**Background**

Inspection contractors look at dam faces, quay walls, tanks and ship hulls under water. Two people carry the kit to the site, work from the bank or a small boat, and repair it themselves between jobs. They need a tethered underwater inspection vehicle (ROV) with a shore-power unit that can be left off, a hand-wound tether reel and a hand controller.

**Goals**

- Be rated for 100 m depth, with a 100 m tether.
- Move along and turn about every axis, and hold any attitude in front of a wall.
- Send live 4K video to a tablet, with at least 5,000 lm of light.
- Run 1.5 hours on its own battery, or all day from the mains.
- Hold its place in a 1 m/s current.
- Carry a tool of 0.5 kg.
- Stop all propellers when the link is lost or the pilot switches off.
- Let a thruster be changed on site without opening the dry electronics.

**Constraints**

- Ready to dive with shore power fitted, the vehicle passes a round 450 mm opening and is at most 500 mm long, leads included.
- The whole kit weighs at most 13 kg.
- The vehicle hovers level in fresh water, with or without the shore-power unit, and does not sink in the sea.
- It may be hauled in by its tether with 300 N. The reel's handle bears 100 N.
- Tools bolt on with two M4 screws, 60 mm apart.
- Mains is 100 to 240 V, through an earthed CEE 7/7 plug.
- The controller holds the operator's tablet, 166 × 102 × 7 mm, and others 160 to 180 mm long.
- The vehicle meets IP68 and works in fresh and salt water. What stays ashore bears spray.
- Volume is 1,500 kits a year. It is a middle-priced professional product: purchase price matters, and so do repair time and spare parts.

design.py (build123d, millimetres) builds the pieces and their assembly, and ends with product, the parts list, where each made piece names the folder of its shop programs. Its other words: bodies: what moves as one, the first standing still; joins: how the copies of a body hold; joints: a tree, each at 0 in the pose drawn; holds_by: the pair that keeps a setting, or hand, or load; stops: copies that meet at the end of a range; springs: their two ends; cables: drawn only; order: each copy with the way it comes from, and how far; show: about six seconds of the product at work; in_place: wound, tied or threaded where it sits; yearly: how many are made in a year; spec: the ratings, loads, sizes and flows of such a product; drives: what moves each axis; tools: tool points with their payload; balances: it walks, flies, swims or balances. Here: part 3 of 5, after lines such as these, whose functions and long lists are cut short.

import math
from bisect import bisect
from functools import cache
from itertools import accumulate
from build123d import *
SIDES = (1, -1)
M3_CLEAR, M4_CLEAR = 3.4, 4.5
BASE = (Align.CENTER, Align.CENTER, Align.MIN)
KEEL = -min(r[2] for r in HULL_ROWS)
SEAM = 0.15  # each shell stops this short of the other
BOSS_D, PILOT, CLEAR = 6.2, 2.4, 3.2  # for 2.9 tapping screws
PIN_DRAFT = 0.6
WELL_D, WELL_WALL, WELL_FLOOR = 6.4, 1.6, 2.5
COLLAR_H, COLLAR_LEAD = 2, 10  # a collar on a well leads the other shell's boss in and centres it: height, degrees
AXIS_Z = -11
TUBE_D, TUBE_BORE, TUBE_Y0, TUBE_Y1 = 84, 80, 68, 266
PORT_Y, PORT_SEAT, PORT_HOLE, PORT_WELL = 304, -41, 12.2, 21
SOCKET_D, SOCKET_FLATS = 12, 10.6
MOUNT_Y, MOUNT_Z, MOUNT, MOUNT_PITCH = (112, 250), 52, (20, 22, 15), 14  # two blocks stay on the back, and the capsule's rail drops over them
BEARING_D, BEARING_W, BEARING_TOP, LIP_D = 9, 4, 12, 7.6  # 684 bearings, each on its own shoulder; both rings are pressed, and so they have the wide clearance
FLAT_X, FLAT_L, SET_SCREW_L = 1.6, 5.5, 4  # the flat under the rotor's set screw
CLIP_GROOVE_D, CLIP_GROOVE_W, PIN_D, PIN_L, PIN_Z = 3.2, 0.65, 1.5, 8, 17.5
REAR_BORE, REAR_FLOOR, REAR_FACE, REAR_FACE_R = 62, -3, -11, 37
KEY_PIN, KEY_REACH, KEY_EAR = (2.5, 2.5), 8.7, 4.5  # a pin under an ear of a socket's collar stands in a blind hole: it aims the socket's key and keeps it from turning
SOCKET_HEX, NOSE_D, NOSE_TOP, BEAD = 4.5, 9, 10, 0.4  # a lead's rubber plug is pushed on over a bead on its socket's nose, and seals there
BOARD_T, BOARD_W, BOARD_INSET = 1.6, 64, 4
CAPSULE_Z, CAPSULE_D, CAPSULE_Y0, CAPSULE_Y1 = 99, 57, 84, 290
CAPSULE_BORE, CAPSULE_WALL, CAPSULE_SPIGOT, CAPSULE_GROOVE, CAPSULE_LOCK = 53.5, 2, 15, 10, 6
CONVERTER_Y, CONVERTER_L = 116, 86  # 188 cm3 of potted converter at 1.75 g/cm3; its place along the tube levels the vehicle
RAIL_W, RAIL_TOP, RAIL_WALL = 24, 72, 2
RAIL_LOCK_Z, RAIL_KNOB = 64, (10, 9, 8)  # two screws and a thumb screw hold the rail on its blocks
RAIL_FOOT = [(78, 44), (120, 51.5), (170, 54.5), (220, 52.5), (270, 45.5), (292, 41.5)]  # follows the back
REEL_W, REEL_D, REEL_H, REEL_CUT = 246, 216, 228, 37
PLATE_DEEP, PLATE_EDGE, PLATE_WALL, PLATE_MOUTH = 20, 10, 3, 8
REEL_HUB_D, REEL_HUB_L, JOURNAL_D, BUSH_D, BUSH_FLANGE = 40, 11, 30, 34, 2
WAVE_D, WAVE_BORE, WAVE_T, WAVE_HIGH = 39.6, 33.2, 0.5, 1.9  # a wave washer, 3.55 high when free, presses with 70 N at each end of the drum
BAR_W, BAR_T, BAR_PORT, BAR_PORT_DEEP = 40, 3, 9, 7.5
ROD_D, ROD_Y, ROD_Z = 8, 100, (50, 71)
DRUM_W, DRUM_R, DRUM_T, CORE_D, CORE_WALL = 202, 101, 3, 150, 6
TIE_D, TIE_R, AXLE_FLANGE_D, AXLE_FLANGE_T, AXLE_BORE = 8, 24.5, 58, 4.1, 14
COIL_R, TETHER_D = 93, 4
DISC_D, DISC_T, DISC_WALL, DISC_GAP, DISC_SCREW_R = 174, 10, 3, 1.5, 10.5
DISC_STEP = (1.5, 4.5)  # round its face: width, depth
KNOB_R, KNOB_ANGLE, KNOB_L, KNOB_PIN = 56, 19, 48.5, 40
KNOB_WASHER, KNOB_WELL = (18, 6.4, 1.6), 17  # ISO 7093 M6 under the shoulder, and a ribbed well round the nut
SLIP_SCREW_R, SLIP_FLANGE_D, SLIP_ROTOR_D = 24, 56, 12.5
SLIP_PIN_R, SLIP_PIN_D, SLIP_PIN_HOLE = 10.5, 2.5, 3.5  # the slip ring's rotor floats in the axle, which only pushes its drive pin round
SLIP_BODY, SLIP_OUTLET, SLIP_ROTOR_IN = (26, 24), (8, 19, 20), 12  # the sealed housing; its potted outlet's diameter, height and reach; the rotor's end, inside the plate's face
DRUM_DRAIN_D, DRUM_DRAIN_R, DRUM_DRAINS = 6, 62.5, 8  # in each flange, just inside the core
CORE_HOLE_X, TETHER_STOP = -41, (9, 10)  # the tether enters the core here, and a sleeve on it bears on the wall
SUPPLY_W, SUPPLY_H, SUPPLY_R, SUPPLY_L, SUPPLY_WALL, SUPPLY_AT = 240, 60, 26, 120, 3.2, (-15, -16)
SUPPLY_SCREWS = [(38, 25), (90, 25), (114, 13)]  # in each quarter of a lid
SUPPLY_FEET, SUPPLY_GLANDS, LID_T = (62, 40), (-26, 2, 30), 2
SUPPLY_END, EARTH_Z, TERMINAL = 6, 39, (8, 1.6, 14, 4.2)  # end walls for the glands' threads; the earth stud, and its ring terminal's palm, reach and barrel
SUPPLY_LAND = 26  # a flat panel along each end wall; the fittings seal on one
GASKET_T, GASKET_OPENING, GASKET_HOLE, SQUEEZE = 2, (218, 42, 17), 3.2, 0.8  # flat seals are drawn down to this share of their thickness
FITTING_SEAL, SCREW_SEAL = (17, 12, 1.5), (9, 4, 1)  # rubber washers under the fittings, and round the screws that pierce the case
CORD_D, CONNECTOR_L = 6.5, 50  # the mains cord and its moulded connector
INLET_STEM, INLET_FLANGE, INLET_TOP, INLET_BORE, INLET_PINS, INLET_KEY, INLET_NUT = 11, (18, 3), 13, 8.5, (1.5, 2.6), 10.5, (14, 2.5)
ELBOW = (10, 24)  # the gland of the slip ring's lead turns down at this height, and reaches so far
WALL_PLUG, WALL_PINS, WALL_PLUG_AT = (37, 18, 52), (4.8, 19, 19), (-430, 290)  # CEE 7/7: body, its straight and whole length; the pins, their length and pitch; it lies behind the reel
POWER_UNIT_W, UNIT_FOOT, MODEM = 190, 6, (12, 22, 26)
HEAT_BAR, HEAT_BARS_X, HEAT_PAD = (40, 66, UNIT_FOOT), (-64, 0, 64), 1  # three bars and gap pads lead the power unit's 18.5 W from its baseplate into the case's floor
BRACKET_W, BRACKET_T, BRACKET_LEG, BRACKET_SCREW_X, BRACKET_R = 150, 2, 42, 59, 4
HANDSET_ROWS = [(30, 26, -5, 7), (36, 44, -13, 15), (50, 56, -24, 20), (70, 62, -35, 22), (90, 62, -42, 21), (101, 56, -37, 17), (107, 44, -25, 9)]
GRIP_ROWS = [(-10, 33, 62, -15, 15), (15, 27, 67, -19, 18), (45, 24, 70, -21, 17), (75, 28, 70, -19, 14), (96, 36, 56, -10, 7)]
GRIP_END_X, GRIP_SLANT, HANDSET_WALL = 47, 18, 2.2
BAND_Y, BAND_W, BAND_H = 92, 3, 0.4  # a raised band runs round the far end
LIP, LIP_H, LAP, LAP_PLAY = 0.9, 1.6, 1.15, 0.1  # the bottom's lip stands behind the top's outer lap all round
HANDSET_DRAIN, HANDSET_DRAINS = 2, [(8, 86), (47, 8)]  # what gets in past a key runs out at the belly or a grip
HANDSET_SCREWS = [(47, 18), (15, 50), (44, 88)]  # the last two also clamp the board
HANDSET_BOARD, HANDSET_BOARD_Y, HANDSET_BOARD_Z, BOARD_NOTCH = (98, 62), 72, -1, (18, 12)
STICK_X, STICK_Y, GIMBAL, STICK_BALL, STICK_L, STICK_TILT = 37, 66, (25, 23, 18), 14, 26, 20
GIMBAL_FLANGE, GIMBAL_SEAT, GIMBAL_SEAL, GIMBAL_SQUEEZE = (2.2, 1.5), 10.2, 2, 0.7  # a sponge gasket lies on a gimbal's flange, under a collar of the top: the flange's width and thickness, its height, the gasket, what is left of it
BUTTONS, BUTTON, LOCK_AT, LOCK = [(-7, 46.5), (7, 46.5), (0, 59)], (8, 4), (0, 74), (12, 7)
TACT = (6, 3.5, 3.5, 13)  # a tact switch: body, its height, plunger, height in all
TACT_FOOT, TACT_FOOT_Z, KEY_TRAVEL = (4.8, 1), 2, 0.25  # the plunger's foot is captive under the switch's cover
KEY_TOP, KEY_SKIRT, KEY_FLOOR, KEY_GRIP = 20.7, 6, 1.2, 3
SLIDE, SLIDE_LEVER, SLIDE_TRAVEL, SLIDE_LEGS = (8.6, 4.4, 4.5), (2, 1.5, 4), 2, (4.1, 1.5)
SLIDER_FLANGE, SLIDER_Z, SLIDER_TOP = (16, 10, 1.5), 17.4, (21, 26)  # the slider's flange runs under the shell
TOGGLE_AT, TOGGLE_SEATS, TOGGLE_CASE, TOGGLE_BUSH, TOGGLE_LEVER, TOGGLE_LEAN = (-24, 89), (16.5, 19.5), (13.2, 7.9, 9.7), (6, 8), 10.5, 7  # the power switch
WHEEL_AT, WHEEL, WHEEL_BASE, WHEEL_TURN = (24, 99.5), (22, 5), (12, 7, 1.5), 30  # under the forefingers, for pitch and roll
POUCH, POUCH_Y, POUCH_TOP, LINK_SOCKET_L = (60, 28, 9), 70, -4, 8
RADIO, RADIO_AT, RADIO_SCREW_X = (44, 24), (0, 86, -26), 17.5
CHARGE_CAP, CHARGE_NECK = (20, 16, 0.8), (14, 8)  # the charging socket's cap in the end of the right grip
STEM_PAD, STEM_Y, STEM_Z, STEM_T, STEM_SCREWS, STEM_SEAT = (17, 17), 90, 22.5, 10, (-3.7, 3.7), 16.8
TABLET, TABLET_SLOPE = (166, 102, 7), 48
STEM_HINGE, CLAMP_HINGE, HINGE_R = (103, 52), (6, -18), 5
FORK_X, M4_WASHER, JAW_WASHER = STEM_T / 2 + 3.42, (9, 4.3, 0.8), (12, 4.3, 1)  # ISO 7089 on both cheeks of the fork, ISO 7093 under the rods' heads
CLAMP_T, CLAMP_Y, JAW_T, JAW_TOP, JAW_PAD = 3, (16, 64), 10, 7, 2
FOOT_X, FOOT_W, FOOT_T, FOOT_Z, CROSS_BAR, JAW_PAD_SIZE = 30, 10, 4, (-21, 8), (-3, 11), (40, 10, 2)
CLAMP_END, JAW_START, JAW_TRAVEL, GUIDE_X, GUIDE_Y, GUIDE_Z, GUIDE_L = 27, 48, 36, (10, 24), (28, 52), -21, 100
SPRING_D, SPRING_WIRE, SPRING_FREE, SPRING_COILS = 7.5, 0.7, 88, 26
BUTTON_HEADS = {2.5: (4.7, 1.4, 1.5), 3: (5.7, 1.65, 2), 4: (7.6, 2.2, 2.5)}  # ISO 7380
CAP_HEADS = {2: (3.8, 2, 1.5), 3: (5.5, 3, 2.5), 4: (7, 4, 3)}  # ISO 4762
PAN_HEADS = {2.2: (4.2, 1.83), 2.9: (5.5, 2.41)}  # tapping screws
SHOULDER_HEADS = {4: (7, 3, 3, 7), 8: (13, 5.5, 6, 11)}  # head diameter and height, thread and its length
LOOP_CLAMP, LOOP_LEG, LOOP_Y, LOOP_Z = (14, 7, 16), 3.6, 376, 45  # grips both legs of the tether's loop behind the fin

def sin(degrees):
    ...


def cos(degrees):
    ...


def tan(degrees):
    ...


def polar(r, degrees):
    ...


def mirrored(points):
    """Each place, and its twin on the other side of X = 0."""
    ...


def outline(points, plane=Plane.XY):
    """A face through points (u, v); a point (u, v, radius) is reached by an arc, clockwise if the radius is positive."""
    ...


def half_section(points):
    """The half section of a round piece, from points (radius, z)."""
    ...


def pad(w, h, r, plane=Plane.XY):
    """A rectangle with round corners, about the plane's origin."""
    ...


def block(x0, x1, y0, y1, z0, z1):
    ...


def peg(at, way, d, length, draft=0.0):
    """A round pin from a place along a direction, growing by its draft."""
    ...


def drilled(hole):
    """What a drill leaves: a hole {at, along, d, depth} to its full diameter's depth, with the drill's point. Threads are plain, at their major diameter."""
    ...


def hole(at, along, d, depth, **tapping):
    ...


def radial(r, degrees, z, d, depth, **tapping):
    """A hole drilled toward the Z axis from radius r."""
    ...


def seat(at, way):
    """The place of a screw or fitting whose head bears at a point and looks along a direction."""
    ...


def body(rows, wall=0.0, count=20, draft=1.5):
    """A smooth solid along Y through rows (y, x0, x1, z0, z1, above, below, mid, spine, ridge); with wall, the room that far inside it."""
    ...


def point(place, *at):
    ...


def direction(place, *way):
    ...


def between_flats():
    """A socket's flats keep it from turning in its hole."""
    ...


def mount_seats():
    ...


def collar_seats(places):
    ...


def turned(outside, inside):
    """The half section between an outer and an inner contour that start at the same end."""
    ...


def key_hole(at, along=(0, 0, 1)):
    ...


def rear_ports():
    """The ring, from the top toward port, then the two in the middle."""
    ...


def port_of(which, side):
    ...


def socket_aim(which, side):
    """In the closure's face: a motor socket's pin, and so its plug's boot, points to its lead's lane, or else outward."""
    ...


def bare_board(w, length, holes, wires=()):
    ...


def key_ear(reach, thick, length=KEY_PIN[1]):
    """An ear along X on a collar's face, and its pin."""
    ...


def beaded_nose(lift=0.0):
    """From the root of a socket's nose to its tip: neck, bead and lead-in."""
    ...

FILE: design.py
def make_converter():
    """A potted cartridge that gives its heat to the tube."""
    with BuildPart() as converter:
        Cylinder(CAPSULE_D / 2 - CAPSULE_WALL - 0.1, CONVERTER_L, align=BASE)
        chamfer(converter.edges().filter_by(GeomType.CIRCLE), 1)
    return converter.part


def under_rail(lift=0.0):
    """All that lies below the rail's foot."""
    foot = Edge.make_spline([Vector(-60, y, z + lift) for y, z in RAIL_FOOT])
    a, b = foot @ 0, foot @ 1
    rest = Wire.make_polygon([b, b + (0, 60, 0), (-60, b.Y + 60, 0), (-60, a.Y - 60, 0), a - (0, 60, 0), a], close=False)
    return Solid.extrude(Face(Wire([foot, *rest.edges()])), (120, 0, 0))


def rail_body(wall=0.0):
    y0, y1 = RAIL_FOOT[0][0] + 1, RAIL_FOOT[-1][0] - 1
    sections = [Pos(0, (y0 + y1) / 2, z) * pad(RAIL_W + 2 * (grow - wall), y1 - y0 + 2 * (grow - wall - 0.7), 5 + grow - wall).outer_wire() for z, grow in ((RAIL_TOP + 4, 0), (RAIL_TOP - 36, 0.7))]
    return Solid.make_loft(sections, ruled=True) - peg((0, 0, CAPSULE_Z), (0, 1, 0), CAPSULE_D + 2 * wall, 400)


def rail_screws():
    return CAPSULE_Y0 + CAPSULE_LOCK, CAPSULE_Y1 - CAPSULE_LOCK


def rail_locks():
    """Where the heads bear on the rail's flanks: the two screws, then the thumb screw."""
    x = RAIL_W / 2 + 0.28
    return [seat((s * x, y, RAIL_LOCK_Z), (s, 0, 0)) for s, (_, y, _) in zip((-1, 1, 1), (mount_seats()[0], *mount_seats()[2:]))]


def rail_holes():
    return [hole(p.position, direction(p, 0, 0, -1), M3_CLEAR, RAIL_WALL + 0.8) for p in rail_locks()]


@cache
def make_capsule_rail(drill=True):
    saddle = CAPSULE_Z - CAPSULE_D / 2
    with BuildPart() as room:
        add(rail_body(RAIL_WALL))
        add([peg((0, y, saddle - 2.5), (0, 0, 1), 6.5, 5) for y in rail_screws()], mode=Mode.SUBTRACT)
    with BuildPart() as rail:
        add(rail_body())
        add(room.part, mode=Mode.SUBTRACT)
        add(under_rail(), mode=Mode.SUBTRACT)
        add([peg((0, y, saddle - 4), (0, 0, 1), M3_CLEAR, 8) for y in rail_screws()], mode=Mode.SUBTRACT)
        if drill:
            add([drilled(h) for h in rail_holes()], mode=Mode.SUBTRACT)
    return rail.part


def mount_holes():
    """Tapped from below for the shell's screws, and right through for the rail's."""
    w = MOUNT[0]
    return [h for y in (-MOUNT_PITCH / 2, MOUNT_PITCH / 2) for h in (hole((0, y, 0), (0, 0, 1), 2.5, 8.5, tap=3, tap_depth=7.5), hole((w / 2, y, RAIL_LOCK_Z - MOUNT_Z), (-1, 0, 0), 2.5, w + 2.5, tap=3, tap_depth=w + 1.5))]


def make_rail_block():
    with BuildPart() as mount:
        Box(*MOUNT, align=BASE)
        add([drilled(h) for h in mount_holes()], mode=Mode.SUBTRACT)
    return mount.part


def make_rail_knob():
    d, high, length = RAIL_KNOB
    with BuildPart() as knob:
        revolve(half_section([*shank(3, length), (d / 2 - 1.5, 0), (d / 2 - 1.5, 2), (d / 2, 2), (d / 2, high - 0.8), (d / 2 - 0.8, high), (0, high)]), Axis.Z)
        with Locations((0, 0, 2)), PolarLocations(d / 2, 12):
            Cylinder(0.6, high, align=BASE, mode=Mode.SUBTRACT)
    return knob.part


def corner_place(fore, up):
    """On a cut corner of the reel, in its middle: Z along the axle, Y out of the face."""
    y, z = fore * (REEL_D - REEL_CUT) / 2, up * (REEL_H - REEL_CUT) / 2
    return Location(Plane((0, y, z), (0, up, -fore), (1, 0, 0)))


def plate_screws():
    return [tuple(point(corner_place(f, u), s * BAR_PORT, -BAR_PORT_DEEP, 0))[1:] for f in SIDES for u in SIDES for s in SIDES]


def rod_places():
    return [(s * ROD_Y, z) for s in SIDES for z in ROD_Z]


def plate_body(wall=0.0):
    """The dished octagon, from its rim up to the outer face on z = 0."""
    a, b = REEL_D / 2, REEL_H / 2
    with BuildPart() as dish:
        with BuildSketch(Plane.XY.offset(-PLATE_DEEP - wall)) as rim:
            Polygon((a, b - REEL_CUT), (a - REEL_CUT, b), (REEL_CUT - a, b), (-a, b - REEL_CUT), (-a, REEL_CUT - b), (REEL_CUT - a, -b), (a - REEL_CUT, -b), (a, REEL_CUT - b), align=None)
            fillet(rim.vertices(), PLATE_EDGE + 4)
            if wall:
                offset(amount=-wall)
        extrude(amount=PLATE_DEEP, taper=0.6)
        fillet(dish.faces().sort_by(Axis.Z)[-1].edges(), PLATE_EDGE - wall)
    return dish.part


def plate_mouth():
    """The rim is cut back where the tether passes."""
    h, z = REEL_H / 2 - REEL_CUT + 2, -PLATE_MOUTH
    r = PLATE_DEEP - PLATE_MOUTH
    return Solid.extrude(outline([(-h - 1, -PLATE_DEEP - 5), (-h, z - r + 1), (-h + r - 1, z, r - 1), (h - r + 1, z), (h, z - r + 1, r - 1), (h + 1, -PLATE_DEEP - 5)], Plane.YZ.offset(REEL_D / 2 - 12)), (30, 0, 0))


def slip_screws():
    return [polar(SLIP_SCREW_R, 30 + 120 * k) for k in range(3)]


@cache
def make_side_plate():
    with BuildPart() as room:
        add(plate_body(PLATE_WALL))
        add([peg((x, y, -PLATE_DEEP), (0, 0, 1), 12, PLATE_DEEP, PIN_DRAFT) for x, y in plate_screws()], mode=Mode.SUBTRACT)
        add([peg((x, y, -PLATE_MOUTH), (0, 0, 1), 10, PLATE_MOUTH, PIN_DRAFT) for x, y in rod_places()], mode=Mode.SUBTRACT)
        add([peg((x, y, -9), (0, 0, 1), BOSS_D, 9, PIN_DRAFT) for x, y in slip_screws()], mode=Mode.SUBTRACT)
        add(peg((0, 0, -REEL_HUB_L), (0, 0, 1), REEL_HUB_D, REEL_HUB_L, PIN_DRAFT), mode=Mode.SUBTRACT)
        rib = Solid.extrude(outline([(-0.8, -8), (0.8, -8), (0.9, 0), (-0.9, 0)], Plane.YZ.offset(REEL_HUB_D / 2 - 1)), (76, 0, 0))
        add([Rot(0, 0, a) * rib for a in range(0, 360, 60)], mode=Mode.SUBTRACT)
    with BuildPart() as plate:
        add(plate_body())
        add(room.part, mode=Mode.SUBTRACT)
        add([plate_mouth(), Rot(0, 0, 180) * plate_mouth()], mode=Mode.SUBTRACT)
        add([peg((x, y, 3 - PLATE_DEEP), (0, 0, 1), 8, PLATE_DEEP, PIN_DRAFT) for x, y in plate_screws()], mode=Mode.SUBTRACT)
        add([peg((x, y, 3 - PLATE_MOUTH), (0, 0, 1), 6.2, PLATE_MOUTH, PIN_DRAFT) for x, y in rod_places()], mode=Mode.SUBTRACT)
        for places, d in ((plate_screws(), M4_CLEAR), (rod_places(), M3_CLEAR)):
            with Locations(*places):
                Hole(d / 2)
        add([peg((0, 0, -REEL_HUB_L), (0, 0, 1), BUSH_D, REEL_HUB_L, -PIN_DRAFT), *(peg((x, y, -9), (0, 0, 1), PILOT, 9, -PIN_DRAFT) for x, y in slip_screws())], mode=Mode.SUBTRACT)
    return plate.part


def bar_section():
    """A plate with two screw ports behind it."""
    with BuildSketch() as profile:
        Rectangle(BAR_W, BAR_T, align=(Align.CENTER, Align.MAX))
        with Locations(*mirrored([(BAR_PORT, -BAR_PORT_DEEP)])):
            Circle(4)
            Rectangle(5, BAR_PORT_DEEP - 1, align=(Align.CENTER, Align.MIN))
        fillet(profile.vertices(), 0.6)
        with Locations(*mirrored([(BAR_PORT, -BAR_PORT_DEEP)])):
            Circle(1.65, mode=Mode.SUBTRACT)
    return profile.sketch


def end_holes(places, length, d, depth, tap):
    """Tapped from both ends of a length that is centred on z = 0."""
    return [hole((x, y, s * length / 2), (0, 0, -s), d, depth, tap=tap, tap_depth=depth - 2) for x, y in places for s in SIDES]


def bar_holes(top):
    holes = end_holes(mirrored([(BAR_PORT, -BAR_PORT_DEEP)]), REEL_W - 2 * PLATE_DEEP, 3.3, 13, 4)
    return holes + [hole((s * BAR_PORT, 0, SUPPLY_AT[0] + k * BRACKET_SCREW_X), (0, -1, 0), 2.5, 7, tap=3, tap_depth=5.5) for s in SIDES for k in SIDES] * top


def corner_bar(top):
    with BuildPart() as bar:
        extrude(bar_section(), REEL_W / 2 - PLATE_DEEP, both=True)
        add([drilled(h) for h in bar_holes(top)], mode=Mode.SUBTRACT)
    return bar.part


def make_top_bar():
    return corner_bar(True)


def make_foot_bar():
    return corner_bar(False)


def guide_rod_holes():
    return end_holes([(0, 0)], REEL_W - 2 * PLATE_MOUTH, 2.5, 10, 3)


def make_guide_rod():
    with BuildPart() as rod:
        Cylinder(ROD_D / 2, REEL_W - 2 * PLATE_MOUTH)
        add([drilled(h) for h in guide_rod_holes()], mode=Mode.SUBTRACT)
    return rod.part


def tie_bar_holes():
    return end_holes([(0, 0)], DRUM_W, 3.3, 13, 4)


def make_tie_bar():
    with BuildPart() as bar:
        Cylinder(TIE_D / 2, DRUM_W)
        add([drilled(h) for h in tie_bar_holes()], mode=Mode.SUBTRACT)
    return bar.part


def tie_places():
    return [polar(TIE_R, 45 + 90 * k) for k in range(4)]


def make_drum_flange():
    r = CORE_D / 2 - CORE_WALL - 0.7
    with BuildPart() as flange:
        revolve(half_section([(AXLE_BORE / 2, 0), (r - 2.2, 0), (r - 2, -8), (r - 0.3, -8), (r, 0), (DRUM_R, 0), (DRUM_R - 0.1, DRUM_T), (AXLE_BORE / 2, DRUM_T)]), Axis.Z)
        for a in range(0, 360, 90):
            extrude(Rot(0, 0, a) * outline([(-0.9, 0), (-0.8, -6), (0.8, -6), (0.9, 0)], Plane.YZ.offset(12)), r - 13, dir=(*polar(1, a), 0))
        with Locations(*tie_places()):
            Hole(2.25)
        with PolarLocations(DRUM_DRAIN_R, DRUM_DRAINS, 180 / DRUM_DRAINS):
            Hole(DRUM_DRAIN_D / 2)
    return flange.part


def core_holes():
    return [radial(CORE_D / 2, 90, CORE_HOLE_X, 6, CORE_WALL + 1)]


def make_drum_core():
    with BuildPart() as core:
        Cylinder(CORE_D / 2, DRUM_W)
        Hole(CORE_D / 2 - CORE_WALL)
        add([drilled(h) for h in core_holes()], mode=Mode.SUBTRACT)
    return core.part


def make_tether():
    """100 m of cable as it lies wound on the drum, as one solid"""
    turns = int(DRUM_W / TETHER_D)
    z0, r = -turns * TETHER_D / 2, COIL_R - 1.2
    with BuildPart() as coil:
        revolve(half_section([(CORE_D / 2, z0), (r, z0), *((r, z0 + (k + 1) * TETHER_D, -2.2) for k in range(turns)), (CORE_D / 2, -z0)]), Axis.Z)
    return coil.part


def axle_contours(crank):
    """Z runs outward from the drum's flange."""
    end = REEL_W / 2 - DRUM_W / 2 - DRUM_T + (DISC_GAP + DISC_T - DISC_WALL if crank else -3)
    r, pilot, step = JOURNAL_D / 2 - 0.12, WAVE_BORE / 2 - 0.15, AXLE_FLANGE_T + 1.2  # the step centres the wave washer and keeps it from being pressed flat
    outside = [(r - 0.6, end), (r, end - 0.6), (r, step), (pilot, step), (pilot, AXLE_FLANGE_T), (AXLE_FLANGE_D / 2 - 0.4, AXLE_FLANGE_T), (AXLE_FLANGE_D / 2, AXLE_FLANGE_T - 0.4), (AXLE_FLANGE_D / 2, 0)]
    return outside, [(AXLE_BORE / 2, end), (AXLE_BORE / 2, 0)]


def disc_screws():
    return [polar(DISC_SCREW_R, 45 + 90 * k) for k in range(4)]


def axle_holes(crank):
    end = axle_contours(crank)[0][0][1]
    outer = [hole((x, y, end), (0, 0, -1), 2.5, 10, tap=3, tap_depth=8) for x, y in disc_screws()] if crank else [hole((SLIP_PIN_R, 0, end), (0, 0, -1), SLIP_PIN_HOLE, 7)]
    return [hole((x, y, 0), (0, 0, 1), M4_CLEAR, AXLE_FLANGE_T + 0.5) for x, y in tie_places()] + outer


def stub_axle(crank):
    with BuildPart() as axle:
        revolve(turned(*axle_contours(crank)), Axis.Z)
        add([drilled(h) for h in axle_holes(crank)], mode=Mode.SUBTRACT)
    return axle.part


def make_crank_axle():
    return stub_axle(True)


def make_idle_axle():
    return stub_axle(False)


def bush_contours():
    """Z runs outward from the inner end of the side plate's hub, whose draft it has; the wave washer keeps its flange on the hub."""
    r, bore = BUSH_D / 2 - 0.06, JOURNAL_D / 2
    outside = [(r - 0.5, REEL_HUB_L - 0.5), (r - (REEL_HUB_L - 1.5) * tan(PIN_DRAFT), REEL_HUB_L - 1.5), (r, 0), (REEL_HUB_D / 2, 0), (REEL_HUB_D / 2, -BUSH_FLANGE)]
    return outside, [(bore, REEL_HUB_L - 0.5), (bore, -BUSH_FLANGE)]


def make_reel_bush():
    with BuildPart() as bush:
        revolve(turned(*bush_contours()), Axis.Z)
    return bush.part


def make_drag_washer():
    rise = (WAVE_HIGH - WAVE_T) / 2
    rims = [Edge.make_spline([(*polar(d / 2, a), rise * (1 + cos(3 * a))) for a in range(0, 360, 10)], periodic=True) for d in (WAVE_BORE, WAVE_D)]
    with BuildPart() as washer:
        extrude(Face.make_surface_from_curves(*rims), amount=WAVE_T, dir=(0, 0, 1))
    return washer.part


def disc_rib(start, length):
    return Solid.extrude(outline([(-0.9, 0), (-0.8, -4), (0.8, -4), (0.9, 0)], Plane.YZ.offset(start)), (length, 0, 0))


def make_crank_disc():
    """Z runs outward from the face that bears on the axle."""
    r, rim, face, step = DISC_D / 2, DISC_WALL - DISC_T, DISC_D / 2 - DISC_STEP[0], DISC_WALL - DISC_STEP[1]
    inside = [(0, 0), (face - 4, 0), (face - 3, -1, 1), (face - 2.9, step - 2), (r - 2.9, step - 2), (r - 2.8, rim)]
    with BuildPart() as disc:
        revolve(half_section([*inside, (r, rim), (r - 0.1, step), (face, step), (face - 0.1, DISC_WALL - 1.5), (face - 1.6, DISC_WALL, -1.5), (0, DISC_WALL)]), Axis.Z)
        revolve(half_section([(JOURNAL_D / 2 + 0.1, 0), (JOURNAL_D / 2 + 0.2, -5), (JOURNAL_D / 2 + 1.9, -5), (JOURNAL_D / 2 + 2, 0)]), Axis.Z)  # pilot
        add([Rot(0, 0, KNOB_ANGLE + a) * disc_rib(JOURNAL_D / 2 + 1, face - JOURNAL_D / 2 - 2) for a in (0, *range(30, 360, 60))])
        at, span = (*polar(KNOB_R, KNOB_ANGLE), 0), KNOB_R * tan(30)
        add([Pos(at) * Rot(0, 0, KNOB_ANGLE + 90) * disc_rib(-span, 2 * span), peg(at, (0, 0, -1), KNOB_WELL + 3.8, 4, -1.5)])
        add(peg(at, (0, 0, -1), KNOB_WELL, 5, 1.5), mode=Mode.SUBTRACT)
        with Locations(*disc_screws()):
            Hole(1.7)
        with Locations(polar(KNOB_R, KNOB_ANGLE)):
            Hole(3.1)
    return disc.part


def knob_contours():
    outside = [(7.5, KNOB_L), (10.5, KNOB_L - 13, 10), (8, KNOB_L - 22, -22), (11, 12, -50), (11, 0.3, 40)]
    return outside, [(6.75, KNOB_L), (6.75, KNOB_PIN - 0.3), (4.1, KNOB_PIN - 0.3), (4.1, 0.3)]


def make_crank_knob():
    with BuildPart() as knob:
        revolve(turned(*knob_contours()), Axis.Z)
    return knob.part


def make_slip_ring_stator():
    """A sealed housing, whose potted lead leaves upward."""
    d, z, reach = SLIP_OUTLET
    with BuildPart() as stator:
        with BuildSketch():
            Circle(SLIP_FLANGE_D / 2)
            with Locations(*slip_screws()):
                Circle(CLEAR / 2, mode=Mode.SUBTRACT)
        extrude(amount=2.5)
        Cylinder(SLIP_BODY[0] / 2, SLIP_BODY[1], align=BASE)
        add(peg((0, 0, z), (0, 1, 0), d, reach))
        Cylinder(SLIP_ROTOR_D / 2 + 0.03, 18, align=BASE, mode=Mode.SUBTRACT)
    return stator.part


def make_slip_ring_rotor():
    """With its drive arm and pin, and a socket for the tether's plug on its inner end."""
    with BuildPart() as rotor:
        with Locations((0, 0, -SLIP_ROTOR_IN)):
            Cylinder(SLIP_ROTOR_D / 2, SLIP_ROTOR_IN + 17.9, align=BASE)
        revolve(Rot(180, 0, 0) * half_section([(0, SLIP_ROTOR_IN), *beaded_nose(SLIP_ROTOR_IN - SOCKET_HEX)]), Axis.Z)
        extrude(Pos(SLIP_PIN_R / 2 + 1, 0, -1.9) * pad(SLIP_PIN_R + 2, 4, 1.5), 1.4)
        add(peg((SLIP_PIN_R, 0, -1), (0, 0, -1), SLIP_PIN_D, 7))
    return rotor.part


def lid_screws():
    return [(s * x, k * y) for x, y in SUPPLY_SCREWS for s in SIDES for k in SIDES]


def supply_section():
    with BuildSketch() as room:
        RectangleRounded(SUPPLY_W - 2 * SUPPLY_END, SUPPLY_H - 2 * SUPPLY_WALL, SUPPLY_R - SUPPLY_WALL)
        with Locations((SUPPLY_END - SUPPLY_W / 2, 0)):  # a flat for the inlet's nut
            Rectangle(SUPPLY_END, SUPPLY_LAND - 4, align=(Align.MIN, Align.CENTER))
        with Locations(*lid_screws()):
            Circle(3.8, mode=Mode.SUBTRACT)
        fillet([v for v in room.vertices() if any(abs(math.dist((v.X, v.Y), at) - 3.8) < 0.01 for at in lid_screws())], 0.6)
    with BuildSketch() as profile:
        RectangleRounded(SUPPLY_W, SUPPLY_H, SUPPLY_R)
        Rectangle(SUPPLY_W, SUPPLY_LAND)
        add(room.sketch, mode=Mode.SUBTRACT)
        with Locations(*lid_screws()):
            Circle(1.25, mode=Mode.SUBTRACT)
    return profile.sketch


def supply_feet():
    return [(s * SUPPLY_FEET[0], k * SUPPLY_FEET[1]) for s in SIDES for k in SIDES]


def supply_case_holes():
    return [*end_holes(lid_screws(), SUPPLY_L, 2.5, 10, 3), *(hole((x, -SUPPLY_H / 2, z), (0, 1, 0), M4_CLEAR, SUPPLY_WALL + 0.5) for x, z in supply_feet()),
            *(hole((-SUPPLY_W / 2, 0, -y), (1, 0, 0), 11, SUPPLY_END + 3, tap=12, tap_depth=SUPPLY_END + 3, pitch=1) for y in SUPPLY_GLANDS[1:]),
            hole((-SUPPLY_W / 2, 0, -SUPPLY_GLANDS[0]), (1, 0, 0), PORT_HOLE, SUPPLY_END + 1), key_hole((-SUPPLY_W / 2, 0, -SUPPLY_GLANDS[0] - INLET_KEY), (1, 0, 0))]


def earth_holes():
    """Tapped after anodising, so that the stud sits in bare metal."""
    return [hole((-SUPPLY_W / 2, 0, EARTH_Z), (1, 0, 0), 3.3, SUPPLY_END + 2, tap=4, tap_depth=SUPPLY_END + 2)]


def make_supply_case():
    """Z runs toward the reel's front."""
    with BuildPart() as case:
        extrude(supply_section(), SUPPLY_L / 2, both=True)
        add([drilled(h) for h in supply_case_holes() + earth_holes()], mode=Mode.SUBTRACT)
    return case.part


def make_supply_lid():
    with BuildPart() as lid:
        with BuildSketch():
            RectangleRounded(SUPPLY_W, SUPPLY_H, SUPPLY_R)
            with Locations(*lid_screws()):
                Circle(1.7, mode=Mode.SUBTRACT)
        extrude(amount=LID_T)
    return lid.part


def make_lid_gasket():
    with BuildPart() as gasket:
        with BuildSketch():
            RectangleRounded(SUPPLY_W, SUPPLY_H, SUPPLY_R)
            RectangleRounded(*GASKET_OPENING, mode=Mode.SUBTRACT)
            with Locations(*lid_screws()):
                Circle(GASKET_HOLE / 2, mode=Mode.SUBTRACT)
        extrude(amount=GASKET_T)
    return gasket.part


def make_power_unit():
    """Stands on four tapped feet on z = 0."""
    with BuildPart() as unit:
        with Locations((0, 0, UNIT_FOOT)):
            Box(POWER_UNIT_W, SUPPLY_L - 12, 40, align=BASE)
        with Locations(*supply_feet()):
            Cylinder(5, UNIT_FOOT, align=BASE)
            Cylinder(2, 10, align=BASE, mode=Mode.SUBTRACT)
    return unit.part


def make_heat_bar():
    with BuildPart() as bar:
        Box(*HEAT_BAR, align=BASE)
    return bar.part


def make_tether_modem():
    """Bonded to the power unit's end, at x = 0."""
    with BuildPart() as modem:
        Box(*MODEM, align=(Align.MAX, Align.CENTER, Align.CENTER))
    return modem.part


def make_supply_gland():
    with BuildPart() as fitting:
        revolve(half_section([(2.5, -8), (6, -8), (6, 0), (8.5, 0), (8.5, 1), (7.5, 1), (7.5, 12), (4.5, 19), (2.5, 19)]), Axis.Z)
        with BuildSketch():
            RegularPolygon(7.6, 6, major_radius=False)
            Circle(2.5, mode=Mode.SUBTRACT)
        extrude(amount=4)
    return fitting.part


def make_elbow_gland():
    """Its elbow swivels on its body and points along X; as one solid"""
    high, reach = ELBOW
    with BuildPart() as fitting:
        revolve(half_section([(0, -8), (6, -8), (6, 0), (8.5, 0), (8.5, 1), (6.8, 1), (6.8, high + 6.8), (0, high + 6.8)]), Axis.Z)
        with BuildSketch():
            RegularPolygon(7.6, 6, major_radius=False)
        extrude(amount=3)
        add(seat((0, 0, high), (1, 0, 0)) * Solid.revolve(half_section([(0, 0), (6.5, 0), (6.5, reach - 6), (4.5, reach), (0, reach)]), 360, Axis.Z))
    return fitting.part


def make_mains_inlet():
    """Its contact pins stand inside its threaded shell. A pin beside its seal and a nut behind the wall hold it."""
    (d, thick), (pin, ring), r = INLET_FLANGE, INLET_PINS, SOCKET_D / 2
    with BuildPart() as inlet:
        revolve(half_section([(0, -INLET_STEM), (r, -INLET_STEM), (r, 0), (d / 2, 0), (d / 2, thick), (r, thick), (r, INLET_TOP), (INLET_BORE / 2, INLET_TOP), (INLET_BORE / 2, thick + 1), (0, thick + 1)]), Axis.Z)
        add([Rot(0, 0, -90) * part for part in key_ear(INLET_KEY, thick, KEY_PIN[1] + SQUEEZE * FITTING_SEAL[2])])
        with Locations((0, 0, thick + 1)), PolarLocations(ring, 3):
            Cylinder(pin / 2, INLET_TOP - thick - 3, align=BASE)
    return inlet.part


def make_mains_connector():
    """Its live sleeves lie deep in its insert. Drawn about the inlet's origin, ring and body as one"""
    (d, thick), (pin, ring), r, insert = INLET_FLANGE, INLET_PINS, SOCKET_D / 2, INLET_BORE / 2 - 0.1
    with BuildPart() as connector:
        revolve(half_section([(0, thick + 1.5), (insert, thick + 1.5), (insert, INLET_TOP), (r, INLET_TOP), (r, thick + 1), (d / 2, thick + 1), (d / 2, 24), (8, 25), (5.5, CONNECTOR_L - 3), (4.5, CONNECTOR_L), (0, CONNECTOR_L)]), Axis.Z)
        with PolarLocations(ring, 3):
            Cylinder(pin / 2 + 0.1, INLET_TOP, align=BASE, mode=Mode.SUBTRACT)
    return connector.part

def make_mains_plug():
    """Z runs from its face to the cord."""
    (d, straight, length), (pin, reach, pitch) = WALL_PLUG, WALL_PINS
    with BuildPart() as plug:
        revolve(half_section([(0, 0), (d / 2, 0), (d / 2, straight), (7, length - 14), (5, length), (0, length)]), Axis.Z)
        with GridLocations(pitch, 0, 2, 1):
            Cylinder(pin / 2, reach, align=(Align.CENTER, Align.CENTER, Align.MAX))
    return plug.part


def make_earth_terminal():
    """The palm lies on z = 0; the wire leaves along X."""
    w, t, reach, barrel = TERMINAL
    with BuildPart() as terminal:
        with BuildSketch():
            Circle(w / 2)
            Rectangle(reach / 2 + 1, barrel, align=(Align.MIN, Align.CENTER))
            Circle(2.15, mode=Mode.SUBTRACT)
        extrude(amount=t)
        add(peg((reach, 0, barrel / 2), (-1, 0, 0), barrel - 0.1, reach / 2))
    return terminal.part


def bracket_screws():
    return [corner_place(f, 1) * seat((s * BAR_PORT, BRACKET_T, SUPPLY_AT[0] + k * BRACKET_SCREW_X), (0, 1, 0)) for f in SIDES for s in SIDES for k in SIDES]


def make_supply_bracket():
    """A saddle over the two top bars, drawn about the drum's centre."""
    t, y, z = BRACKET_T, REEL_D / 2 - REEL_CUT, REEL_H / 2
    cut, (ny, nz) = t * tan(22.5), polar(t, 45)
    foot, bend = (y + BRACKET_LEG * cos(45), z - BRACKET_LEG * sin(45)), (y + cut * cos(45), z - cut * sin(45))
    with BuildPart() as bracket:
        extrude(outline([(0, z), (y - cut, z), (*bend, t), foot, (foot[0] + ny, foot[1] + nz), (bend[0] + ny, bend[1] + nz), (y - cut, z + t, -2 * t), (0, z + t)], Plane.YZ.offset(SUPPLY_AT[0])), BRACKET_W / 2, both=True)
        fillet(bracket.edges().filter_by(Axis((0, 0, 0), (0, ny, nz))).group_by(Axis.Y)[-1], BRACKET_R)
        mirror(about=Plane.XZ)
        add([place * peg((0, 0, 1), (0, 0, -1), M3_CLEAR, t + 2) for place in bracket_screws()], mode=Mode.SUBTRACT)
        add([peg((SUPPLY_AT[0] + u, SUPPLY_AT[1] + v, z), (0, 0, 1), M4_CLEAR, t) for u, v in supply_feet()], mode=Mode.SUBTRACT)
    return bracket.part


def between(y0, y1):
    """What lies between two end faces that lean back from the seam by their draft."""
    lean = 60 * tan(1.5)
    return Solid.extrude(outline([(y0 + lean, -60), (y0, 0), (y0 + lean, 60), (y1 - lean, 60), (y1, 0), (y1 - lean, -60)], Plane.YZ.offset(-150)), (300, 0, 0))


@cache
def handset_skin(wall=0.0):
    middle = body([(y, -w, w, z0, z1, 3.2, 2.2) for y, w, z0, z1 in HANDSET_ROWS], wall, count=16) & between(HANDSET_ROWS[0][0] + wall + 0.1, HANDSET_ROWS[-1][0] - wall - 0.1)
    grip = body([(*row, 2.3, 2.1, -1) for row in GRIP_ROWS], wall, count=10) & Pos(GRIP_END_X, 0) * Rot(0, 0, -GRIP_SLANT) * between(wall, 150)
    return middle.fuse(grip, grip.mirror(Plane.YZ))


@cache
def handset_band():
    return handset_skin(-BAND_H) & between(BAND_Y - BAND_W / 2 - 0.6, BAND_Y + BAND_W / 2 + 0.6)


def handset_bosses(top):
    """Where the bosses end: on the board, or in the grips on each other, within a collar."""
    return mirrored([(x, y, HANDSET_BOARD_Z + BOARD_T * top if k else HANDSET_BOARD_Z - COLLAR_H) for k, (x, y) in enumerate(HANDSET_SCREWS)])


def grip_end():
    """On the end face of the right grip: Z outward, X level."""
    return Pos(GRIP_END_X, 0) * Rot(0, 0, -GRIP_SLANT) * Rot(90, 0, 0)


def socket_holes():
    """The shells close on the necks of the link's socket and the charging socket."""
    w, h = (v + 0.2 for v in CHARGE_NECK)
    return [peg((0, HANDSET_ROWS[-1][0] - 6, 0), (0, 1, 0), SOCKET_D + 0.2, 8) & between_flats(), grip_end() * Solid.extrude(pad(w, h, h / 2 - 0.5, Plane.XY.offset(1)), (0, 0, -5))]


def wheel_notches():
    return [peg((x, y, HANDSET_BOARD_Z - WHEEL_BASE[2] - WHEEL[1] - 0.5), (0, 0, 1), WHEEL[0] + 1, 10, 1.5) for x, y in mirrored([WHEEL_AT])]


def radio_screws():
    return mirrored([(RADIO_SCREW_X, *RADIO_AT[1:])])


def seam_inside(wall, z0, z1):
    """The housing's outline at its seam, so far inside its skin, drawn straight up."""
    face = (handset_skin(wall) & Face.make_rect(300, 300)).face()
    return Solid.extrude(Pos(0, 0, z0) * face, (0, 0, z1 - z0))


def gimbal_collars(grow, draft):
    """From the gaskets up through the top's wall."""
    z, (w, h) = HANDSET_BOARD_Z + BOARD_T + GIMBAL_SEAT + GIMBAL_SQUEEZE * GIMBAL_SEAL, (v + 2 * grow for v in GIMBAL[:2])
    return [Solid.extrude_taper(Pos(x, y, z) * pad(w, h, 1.7 + grow), (0, 0, 12), draft) for x, y in mirrored([(STICK_X, STICK_Y)])]


def stem_pad():
    return Solid.extrude_taper(Pos(0, STEM_Y, 14) * pad(*STEM_PAD, 3), (0, 0, STEM_Z - 14), 1.5)


@cache
def make_controller_top():
    with BuildPart() as room:
        add(handset_skin(HANDSET_WALL))
        add([peg((0, STEM_Y + y, STEM_SEAT), (0, 0, 1), 6, 6, 1) for y in STEM_SCREWS], mode=Mode.SUBTRACT)
        add([peg(at, (0, 0, 1), BOSS_D, 30, PIN_DRAFT) for at in handset_bosses(True)], mode=Mode.SUBTRACT)
        add(peg((*TOGGLE_AT, TOGGLE_SEATS[0]), (0, 0, 1), 14, 5, 1), mode=Mode.SUBTRACT)
        add(gimbal_collars(GIMBAL_FLANGE[0] - 0.3, -1), mode=Mode.SUBTRACT)
        add(seam_inside(LAP, -SEAM, LIP_H + SEAM) - Compound([peg(at, (0, 0, 1), BOSS_D, 30, PIN_DRAFT) for at in handset_bosses(True)]))
    with BuildPart() as top:
        add([handset_skin(), handset_band(), stem_pad()])
        add(room.part, mode=Mode.SUBTRACT)
        add(block(-80, 80, -20, 120, SEAM, 40).fuse(*(peg(at, (0, 0, 1), 8, 5) for at in handset_bosses(True)[:2])), mode=Mode.INTERSECT)
        add([peg((x, y, z - 1), (0, 0, 1), PILOT, 30, -PIN_DRAFT) & handset_skin(HANDSET_WALL) for x, y, z in handset_bosses(True)], mode=Mode.SUBTRACT)
        with BuildSketch(Plane.XY.offset(8)):
            with Locations(*BUTTONS):
                SlotOverall(BUTTON[0] + 0.6, BUTTON[1] + 0.6)
            with Locations(LOCK_AT):
                RectangleRounded(LOCK[0] + 0.6, LOCK[1] + 0.6, 1.5)
            with Locations(*[(0, STEM_Y + y) for y in STEM_SCREWS]):
                Circle(1.7)
            with Locations(TOGGLE_AT):
                Circle(TOGGLE_BUSH[0] / 2 + 0.1)
        extrude(amount=20, mode=Mode.SUBTRACT)
        add([*gimbal_collars(0.4, 0.6), peg((*TOGGLE_AT, TOGGLE_SEATS[1]), (0, 0, 1), 12, 4, 2)], mode=Mode.SUBTRACT)
        add(socket_holes(), mode=Mode.SUBTRACT)
    return top.part


@cache
def make_controller_bottom():
    top = POUCH_TOP
    with BuildPart() as room:
        add(handset_skin(HANDSET_WALL))
        add([peg((x, y, HANDSET_BOARD_Z), (0, 0, -1), WELL_D + 2 * WELL_WALL, 50, PIN_DRAFT) for x, y, z in handset_bosses(False)], mode=Mode.SUBTRACT)
        add([peg(at, (0, 0, -1), BOSS_D, 20, PIN_DRAFT) for at in radio_screws()], mode=Mode.SUBTRACT)
        with BuildPart(mode=Mode.PRIVATE) as ribs:  # the cell's cradle
            for x, y, w, h in [*((s * 24, POUCH_Y, 1.3, POUCH[1] + 6) for s in SIDES), (0, POUCH_Y, POUCH[0] + 6, 1.3)]:
                extrude(Pos(x, y, top - 2) * pad(w, h, 0.4), 45, dir=(0, 0, -1), taper=-0.5)
            extrude(Pos(0, POUCH_Y, top - POUCH[2]) * pad(POUCH[0] + 0.4, POUCH[1] + 0.4, 0.5), POUCH[2], taper=-1, mode=Mode.SUBTRACT)
        add(ribs.part, mode=Mode.SUBTRACT)
    with BuildPart() as bottom:
        add([handset_skin(), handset_band()])
        add(room.part, mode=Mode.SUBTRACT)
        add(block(-80, 80, -20, 120, -60, -SEAM), mode=Mode.INTERSECT)
        add(seam_inside(LAP + LAP_PLAY, -SEAM, LIP_H) - seam_inside(LAP + LAP_PLAY + LIP, -SEAM, LIP_H))
        add([peg((x, y, -8), (0, 0, -1), HANDSET_DRAIN, 40) for x, y in mirrored(HANDSET_DRAINS)], mode=Mode.SUBTRACT)
        add([peg((x, y, z - WELL_FLOOR), (0, 0, -1), WELL_D, 50, PIN_DRAFT) for x, y, z in handset_bosses(False)], mode=Mode.SUBTRACT)
        add([peg((x, y, z - 5), (0, 0, 1), CLEAR, 6) for x, y, z in handset_bosses(False)], mode=Mode.SUBTRACT)
        add([*collar_seats(handset_bosses(False)[:2]), *(peg(at, (0, 0, -1), PILOT, 10, -PIN_DRAFT) for at in radio_screws())], mode=Mode.SUBTRACT)
        add(wheel_notches() + socket_holes(), mode=Mode.SUBTRACT)
    return bottom.part


def make_charge_socket():
    """A USB-C panel socket with its rubber cap shut, as one; Z runs outward from the grip's end"""
    (a, b, thick), (w, h), back = CHARGE_CAP, CHARGE_NECK, -HANDSET_WALL - 0.3
    with BuildPart() as socket:
        with BuildSketch():
            Ellipse(a / 2, b / 2)
        extrude(amount=thick)
        extrude(pad(w, h, h / 2 - 0.5), -7)
        extrude(pad(w + 3, h + 3, h / 2, Plane.XY.offset(back)), -1.5)
    return socket.part


def make_radio_module():
    with BuildPart() as module:
        with BuildSketch():
            RectangleRounded(*RADIO, 2)
            with Locations(*mirrored([(RADIO_SCREW_X, 0)])):
                Circle(CLEAR / 2, mode=Mode.SUBTRACT)
        extrude(amount=BOARD_T)
        extrude(pad(26, 20, 1), 6)
    return module.part


def handset_board_holes():
    return mirrored([(x, y - HANDSET_BOARD_Y) for x, y in HANDSET_SCREWS[1:]])


def make_controller_board():
    with BuildPart() as board:
        add(bare_board(*HANDSET_BOARD, handset_board_holes()))
        extrude(Pos(0, HANDSET_BOARD[1] / 2) * pad(BOARD_NOTCH[0], 2 * BOARD_NOTCH[1], 2), BOARD_T, mode=Mode.SUBTRACT)  # for the link's socket
        with Locations(*mirrored([(SLIDE_LEGS[0], LOCK_AT[1] - HANDSET_BOARD_Y, BOARD_T)])):
            Hole(SLIDE_LEGS[1] / 2)
    return board.part


def make_controller_cell():
    with BuildPart() as cell:
        extrude(pad(*POUCH[:2], 1), POUCH[2])
    return cell.part


def gimbal_flange(z):
    return pad(*(v + 2 * GIMBAL_FLANGE[0] for v in GIMBAL[:2]), 2 + GIMBAL_FLANGE[0], Plane.XY.offset(z))


def make_gimbal_seal():
    """At its free thickness."""
    with BuildPart() as seal:
        extrude(gimbal_flange(GIMBAL_SEAT), GIMBAL_SEAL)
        extrude(pad(*GIMBAL[:2], 2), GIMBAL[2], mode=Mode.SUBTRACT)
    return seal.part


def make_gimbal():
    with BuildPart() as gimbal:
        extrude(pad(*GIMBAL[:2], 2), GIMBAL[2])
        extrude(gimbal_flange(GIMBAL_SEAT), -GIMBAL_FLANGE[1])
        with Locations((0, 0, GIMBAL[2] - 4)):
            Sphere(STICK_BALL / 2 + 0.05, mode=Mode.SUBTRACT)
    return gimbal.part


def make_stick():
    """About the centre of its ball."""
    r = STICK_BALL / 2
    with BuildPart() as stick:
        revolve(half_section([(0, -r), (r, 0, -r), (1.8, math.sqrt(r * r - 1.8**2), -r), (1.8, 12), (3.6, 14), (3.6, STICK_L - 1), (2.8, STICK_L), (0, STICK_L)]), Axis.Z)
    return stick.part


def make_button():
    """A tact switch's body; the dome inside it pushes the plunger back."""
    side, high, plunger = TACT[:3]
    with BuildPart() as button:
        Box(side, side, high, align=BASE)
        with Locations((0, 0, TACT_FOOT_Z - KEY_TRAVEL)):
            Cylinder(TACT_FOOT[0] / 2 + 0.05, TACT_FOOT[1] + KEY_TRAVEL, align=BASE, mode=Mode.SUBTRACT)
            Cylinder(plunger / 2 + 0.03, high, align=BASE, mode=Mode.SUBTRACT)
    return button.part


def make_button_plunger():
    with BuildPart() as plunger:
        with Locations((0, 0, TACT_FOOT_Z)):
            Cylinder(TACT_FOOT[0] / 2, TACT_FOOT[1], align=BASE)
            Cylinder(TACT[2] / 2, TACT[3] - TACT_FOOT_Z, align=BASE)
    return plunger.part


def make_key_cap():
    """Pressed on the plunger's tip, which ends on z = 0; the shell's slot guides it."""
    with BuildPart() as cap:
        with BuildSketch(Plane.XY.offset(KEY_FLOOR)):
            SlotOverall(*BUTTON)
        extrude(amount=KEY_TOP - TACT[3] - KEY_FLOOR, taper=0.6)
        add(peg((0, 0, KEY_FLOOR), (0, 0, -1), KEY_SKIRT, KEY_FLOOR + KEY_GRIP, -1))
        add(peg((0, 0, 0), (0, 0, -1), TACT[2] - 0.06, KEY_GRIP), mode=Mode.SUBTRACT)
    return cap.part


def make_lock_switch():
    with BuildPart() as switch:
        Box(*SLIDE, align=BASE)
        with Locations((0, 0, SLIDE[2] - 2)):
            Box(SLIDE_LEVER[0] + SLIDE_TRAVEL, SLIDE_LEVER[1] + 0.1, 2, align=BASE, mode=Mode.SUBTRACT)
    return switch.part


def make_lock_lever():
    with BuildPart() as lever:
        with Locations((0, 0, SLIDE[2] - 2)):
            Box(*SLIDE_LEVER[:2], SLIDE_LEVER[2] + 2, align=BASE)
    return lever.part


def make_lock_slider():
    """Pressed on the switch's lever; about the board's face."""
    (w, deep, thick), foot, tip, half = SLIDER_FLANGE, SLIDE[2] + 1, SLIDE[2] + SLIDE_LEVER[2], (LOCK[0] - SLIDE_TRAVEL) / 2
    with BuildPart() as slider:
        extrude(Pos(0, 0, SLIDER_Z) * pad(w, deep, 1.5), thick)
        add(upright(-2.5, 2.5, -2, 2, SLIDER_Z, foot - SLIDER_Z))
        add(upright(-half, half, -LOCK[1] / 2, LOCK[1] / 2, SLIDER_Z + thick, SLIDER_TOP[0] - SLIDER_Z - thick, 1.3))
        add(upright(-4, 0, -2.5, 2.5, SLIDER_TOP[0], SLIDER_TOP[1] - SLIDER_TOP[0]))
        with Locations((0, 0, foot)):
            Box(SLIDE_LEVER[0] - 0.06, SLIDE_LEVER[1] - 0.06, tip - foot, align=BASE, mode=Mode.SUBTRACT)
    return slider.part


def make_power_switch():
    """A toggle switch, off, as one; its case bears on z = 0"""
    d, high = TOGGLE_BUSH
    with BuildPart() as switch:
        Box(*TOGGLE_CASE, align=(Align.CENTER, Align.CENTER, Align.MAX))
        Cylinder(d / 2, high, align=BASE)
        add(peg((0, 0, high - 1), (0, -sin(TOGGLE_LEAN), cos(TOGGLE_LEAN)), 2.2, TOGGLE_LEVER + 1, 1.5))
    return switch.part


def make_wheel_base():
    """Hangs under the board, along Z."""
    with BuildPart() as base:
        Box(*WHEEL_BASE, align=BASE)
        Cylinder(2, WHEEL_BASE[2] + WHEEL[1] - 1, align=BASE)
    return base.part


def make_finger_wheel():
    d, thick = WHEEL
    with BuildPart() as wheel:
        with BuildSketch(Plane.XY.offset(WHEEL_BASE[2] + 0.05)):
            Circle(d / 2)
            with PolarLocations(d / 2, 24):
                Circle(0.6, mode=Mode.SUBTRACT)
        extrude(amount=thick)
        Cylinder(2.03, WHEEL_BASE[2] + thick - 0.95, align=BASE, mode=Mode.SUBTRACT)
    return wheel.part


def stem_holes():
    return [*(hole((0, STEM_Y + y, STEM_Z), (0, 0, 1), 2.5, 7, tap=3, tap_depth=5.5) for y in STEM_SCREWS), hole((STEM_T / 2, *STEM_HINGE), (-1, 0, 0), 4.1, STEM_T + 0.5)]


def stem_outline():
    (y, z), r = STEM_HINGE, HINGE_R
    return [(STEM_Y - 7, STEM_Z), (STEM_Y + 7, STEM_Z), (y + r, z - 14), (y + r, z), (y - r, z, -r), (y - r, z - 12), (STEM_Y - 7, STEM_Z + 9)]


def make_clamp_stem():
    with BuildPart() as stem:
        extrude(outline(stem_outline(), Plane.YZ), STEM_T / 2, both=True)
        add([drilled(h) for h in stem_holes()], mode=Mode.SUBTRACT)
    return stem.part


def upright(x0, x1, y0, y1, z, high, r=1.0):
    """A wall that rises or hangs from a plate, with draft."""
    ends = [Pos((x0 + x1) / 2, (y0 + y1) / 2, z + h) * pad(x1 - x0 - 2 * abs(h) * tan(0.8), y1 - y0 - 2 * abs(h) * tan(0.8), r - abs(h) * tan(0.8)).outer_wire() for h in (0, high)]
    return Solid.make_loft(ends, ruled=True)


def cushion(x0, x1, y0, y1, top):
    """A rounded jaw beside the tablet, and the hollow in its back."""
    back, wall = -TABLET[2] - CLAMP_T, 2.2
    with BuildPart() as outside:
        add(upright(x0, x1, y0, y1, back, top - back, 3.5))
        fillet(outside.faces().sort_by(Axis.Z)[-1].edges(), 2.5)
    return outside.part, upright(x0 + wall, x1 - wall, y0 + wall, y1 - wall, back, top - back - wall, 1.3)


def cradle_pin_holes():
    return [hole((STEM_T / 2 + 3.6, *CLAMP_HINGE), (-1, 0, 0), 4.1, STEM_T + 8), *(hole((CLAMP_END, y, GUIDE_Z), (-1, 0, 0), 4.2, CLAMP_END - GUIDE_X[0] + 0.5) for y in GUIDE_Y)]


def make_clamp_cradle(drill=True):
    (y0, y1), back, side = CLAMP_Y, -TABLET[2] - CLAMP_T, TABLET[0] / 2 + JAW_PAD
    outside, hollow = cushion(-side - JAW_T, -side, y0, y1, JAW_TOP)
    with BuildPart() as cradle:
        with BuildSketch(Plane.XY.offset(back)):
            with Locations(((CLAMP_END - side - 1) / 2, (y0 + y1) / 2)):
                RectangleRounded(CLAMP_END + side + 1, y1 - y0 - 8, 1)
            with Locations((0, y0)):
                RectangleRounded(STEM_T + 20, 22, 1)
            with Locations((0, sum(CROSS_BAR) / 2)):
                RectangleRounded(2 * FOOT_X + FOOT_W - 3, CROSS_BAR[1] - CROSS_BAR[0], 1)
        extrude(amount=CLAMP_T)
        add([outside, *(upright(x - FOOT_W / 2, x + FOOT_W / 2, -FOOT_T, 0.04, back, z - back, 1.2) for x in (FOOT_X, -FOOT_X) for z in FOOT_Z)])  # the fixed jaw, and the feet
        add(hollow, mode=Mode.SUBTRACT)
        for x in (STEM_T / 2 + 1.7, -STEM_T / 2 - 1.7):  # the hinge's fork, whose cheeks run on up the plate as ribs
            add([upright(x - 1.8, x + 1.8, CLAMP_HINGE[0] - 5, CLAMP_HINGE[0] + 9.5, back, CLAMP_HINGE[1] - 5 - back), upright(x - 1.5, x + 1.5, CLAMP_HINGE[0] + 5, y1 - 5, back, -6)])
        add([upright(x, x + 3, y - 5, y + 5, back, GUIDE_Z - 4.5 - back) for x in GUIDE_X for y in GUIDE_Y])  # guides of the jaw's rods
        add([upright(s * FOOT_X - 1.1, s * FOOT_X + 1.1, -1.5, CROSS_BAR[1] - 1, back, -3, 0.6) for s in SIDES])  # ribs behind the feet
        add([upright(*sorted((s * (STEM_T / 2 + 1.5), s * FOOT_X)), CROSS_BAR[1] - 3.5, CROSS_BAR[1] - 1.5, back, -3, 0.6) for s in SIDES])
        stop = JAW_START - GUIDE_L + JAW_WASHER[2] + JAW_TRAVEL - 0.08
        add([upright(stop, stop + 3.6, y - 4, y + 4, back, GUIDE_Z + SPRING_D / 2 + 0.5 - back) for y in GUIDE_Y])  # the rods' washers stop here
        if drill:
            add([drilled(h) for h in cradle_pin_holes()], mode=Mode.SUBTRACT)
    return cradle.part


def jaw_holes():
    return [hole((JAW_START, y, GUIDE_Z), (1, 0, 0), 3.1, 4) for y in GUIDE_Y]


def make_clamp_jaw(drill=True):
    (y0, y1), back, side = CLAMP_Y, -TABLET[2] - CLAMP_T, TABLET[0] / 2 + JAW_PAD
    outside, hollow = cushion(side, side + JAW_T, y0, y1, JAW_TOP)
    with BuildPart() as jaw:
        extrude(Pos((JAW_START + side) / 2, (y0 + y1) / 2, back) * pad(side - JAW_START + 2, y1 - y0 - 8, 1), CLAMP_T)
        add([outside, upright(JAW_START - 0.05, JAW_START + 3.05, GUIDE_Y[0] - 5, GUIDE_Y[1] + 5, back, GUIDE_Z - 4.5 - back)])
        add(hollow, mode=Mode.SUBTRACT)
        if drill:
            add([drilled(h) for h in jaw_holes()], mode=Mode.SUBTRACT)
    return jaw.part


def make_jaw_pad():
    with BuildPart() as rubber:
        extrude(pad(*JAW_PAD_SIZE), JAW_PAD)
    return rubber.part


def spring_fitted():
    return GUIDE_X[0] - JAW_START + GUIDE_L - JAW_WASHER[2]


def make_jaw_spring():
    with BuildPart() as spring:
        Cylinder(SPRING_D / 2, spring_fitted(), align=BASE)
        Hole(SPRING_D / 2 - SPRING_WIRE)
    return spring.part


def make_tablet():
    with BuildPart() as tablet:
        extrude(Pos(0, TABLET[1] / 2) * pad(*TABLET[:2], 7), -TABLET[2])
        fillet(tablet.faces().sort_by(Axis.Z)[-1].edges(), 1)
    return tablet.part


def keyed(head, top, flats):
    with BuildPart() as screw:
        revolve(half_section(head), Axis.Z)
        with BuildSketch(Plane.XY.offset(top)):
            RegularPolygon(flats / 2, 6, major_radius=False)
        extrude(amount=-0.55 * top, mode=Mode.SUBTRACT)
    return screw.part


def shank(d, length):
    return [(0, -length), (0.38 * d, -length), (d / 2, 0.12 * d - length), (d / 2, 0)]


def make_button_screw(d, length):
    head, high, key = BUTTON_HEADS[d]
    return keyed([*shank(d, length), (head / 2, 0), (head / 2, 0.15 * high), (0.6 * key, high, -0.6 * head), (0, high)], high, key)


def make_cap_screw(d, length):
    head, high, key = CAP_HEADS[d]
    return keyed([*shank(d, length), (head / 2, 0), (head / 2, 0.9 * high), (head / 2 - 0.1 * high, high), (0, high)], high, key)


def make_shoulder_screw(d, length):
    """The shoulder's end lies on z = -length."""
    head, high, thread, tip = SHOULDER_HEADS[d]
    return keyed([*((r, z - length) for r, z in shank(thread, tip)), (d / 2, -length), (d / 2, 0), (head / 2, 0), (head / 2, high), (0, high)], high, d / 2)


def make_tapping_screw(d, length):
    head, high = PAN_HEADS[d]
    with BuildPart() as screw:
        revolve(half_section([(0, -length), (0.1 * d, -length), (d / 2, 0.8 * d - length), (d / 2, 0), (head / 2, 0), (head / 2, 0.58 * high), (head / 3, high), (0, high)]), Axis.Z)
        with Locations((0, 0, high)), PolarLocations(0, 2, angular_range=180):
            Box(head / 2, d / 5, high, mode=Mode.SUBTRACT)
    return screw.part


def make_set_screw():
    with BuildPart() as screw:
        revolve(half_section([*shank(3, SET_SCREW_L), (0, 0)]), Axis.Z)
        with BuildSketch():
            RegularPolygon(0.75, 6, major_radius=False)
        extrude(amount=-1.4, mode=Mode.SUBTRACT)
    return screw.part


def make_nut(d, flats, hexagon, high):
    with BuildPart() as nut:
        with BuildSketch():
            RegularPolygon(flats / 2, 6, major_radius=False)
        extrude(amount=hexagon)
        Cylinder(0.47 * flats, high, align=BASE)
        Hole(d / 2)
    return nut.part


def make_flange_nut(d, flats, high, flange, edge):
    with BuildPart() as nut:
        add(make_nut(d, flats, high, high))
        revolve(half_section([(d / 2, 0), (flange / 2, 0), (flange / 2, edge), (flats / 2 - 0.2, 2 * edge), (d / 2, 2 * edge)]), Axis.Z)
    return nut.part


def make_loop_clamp():
    """Two cables lie side by side along Z, and a screw between them draws its halves shut; as one solid"""
    w, thick, length = LOOP_CLAMP
    with BuildPart() as grip:
        with BuildSketch():
            SlotOverall(w, thick)
            with Locations(*mirrored([(LOOP_LEG, 0)])):
                Circle(TETHER_D / 2, mode=Mode.SUBTRACT)
        extrude(amount=length)
        add(seat((0, thick / 2, length / 2), (0, 1, 0)) * make_button_screw(3, 2))
    return grip.part


def make_sleeve(d, bore, z0, z1):
    with BuildPart() as sleeve:
        revolve(half_section([(bore / 2, z0), (d / 2, z0), (d / 2, z1), (bore / 2, z1)]), Axis.Z)
    return sleeve.part


def make_flat_seal(d, bore, thick):
    """A rubber washer at its free thickness, under a face on z = 0."""
    return make_sleeve(d, bore, -thick * (1 + SQUEEZE) / 2, thick * (1 - SQUEEZE) / 2)


def make_o_ring(bore, cord):
    with BuildPart() as ring:
        Torus((bore + cord) / 2, cord / 2)
    return ring.part


def make_bearing_outer_ring():
    """With its shields, which lie 0.3 below its faces."""
    r, w = BEARING_D / 2, BEARING_W
    with BuildPart() as ring:
        revolve(half_section([(2.9, 0.3), (3.8, 0.3), (3.8, 0), (r, 0), (r, w), (3.8, w), (3.8, w - 0.3), (2.9, w - 0.3)]), Axis.Z)
    return ring.part


def make_clip():
    with BuildPart() as clip:
        Cylinder(3.5, 0.6, align=BASE)
        Hole(CLIP_GROOVE_D / 2)
        extrude(outline([(0, -1.35), (1.4, -1.35), (4, -1.6), (4, 1.6), (1.4, 1.35), (0, 1.35)]), 0.6, dir=(0, 0, 1), mode=Mode.SUBTRACT)
    return clip.part


def axial(y, way=1, z=AXIS_Z):
    """On the dry hull's or the capsule's axis: Z aft or, with way -1, forward; Y up."""
    return Location(Plane((0, y, z), (-way, 0, 0), (0, way, 0)))


def round_screw(r, degrees, z):
    return seat((*polar(r, degrees), z), (*polar(1, degrees), 0))


def port_at(k, y):
    x, up = rear_ports()[k]
    return x, y, AXIS_Z + up


def motor_plug_place(which, side):
    """Of a motor's socket in the rear closure, and of its plug."""
    aim = socket_aim(which, side)
    return vehicle * Location(Plane(port_at(port_of(which, side), TUBE_Y1 - REAR_FACE), (aim.X, 0, aim.Y), (0, 1, 0)))


# Places of the units on the floor
vehicle = Pos(0, 0, KEEL)
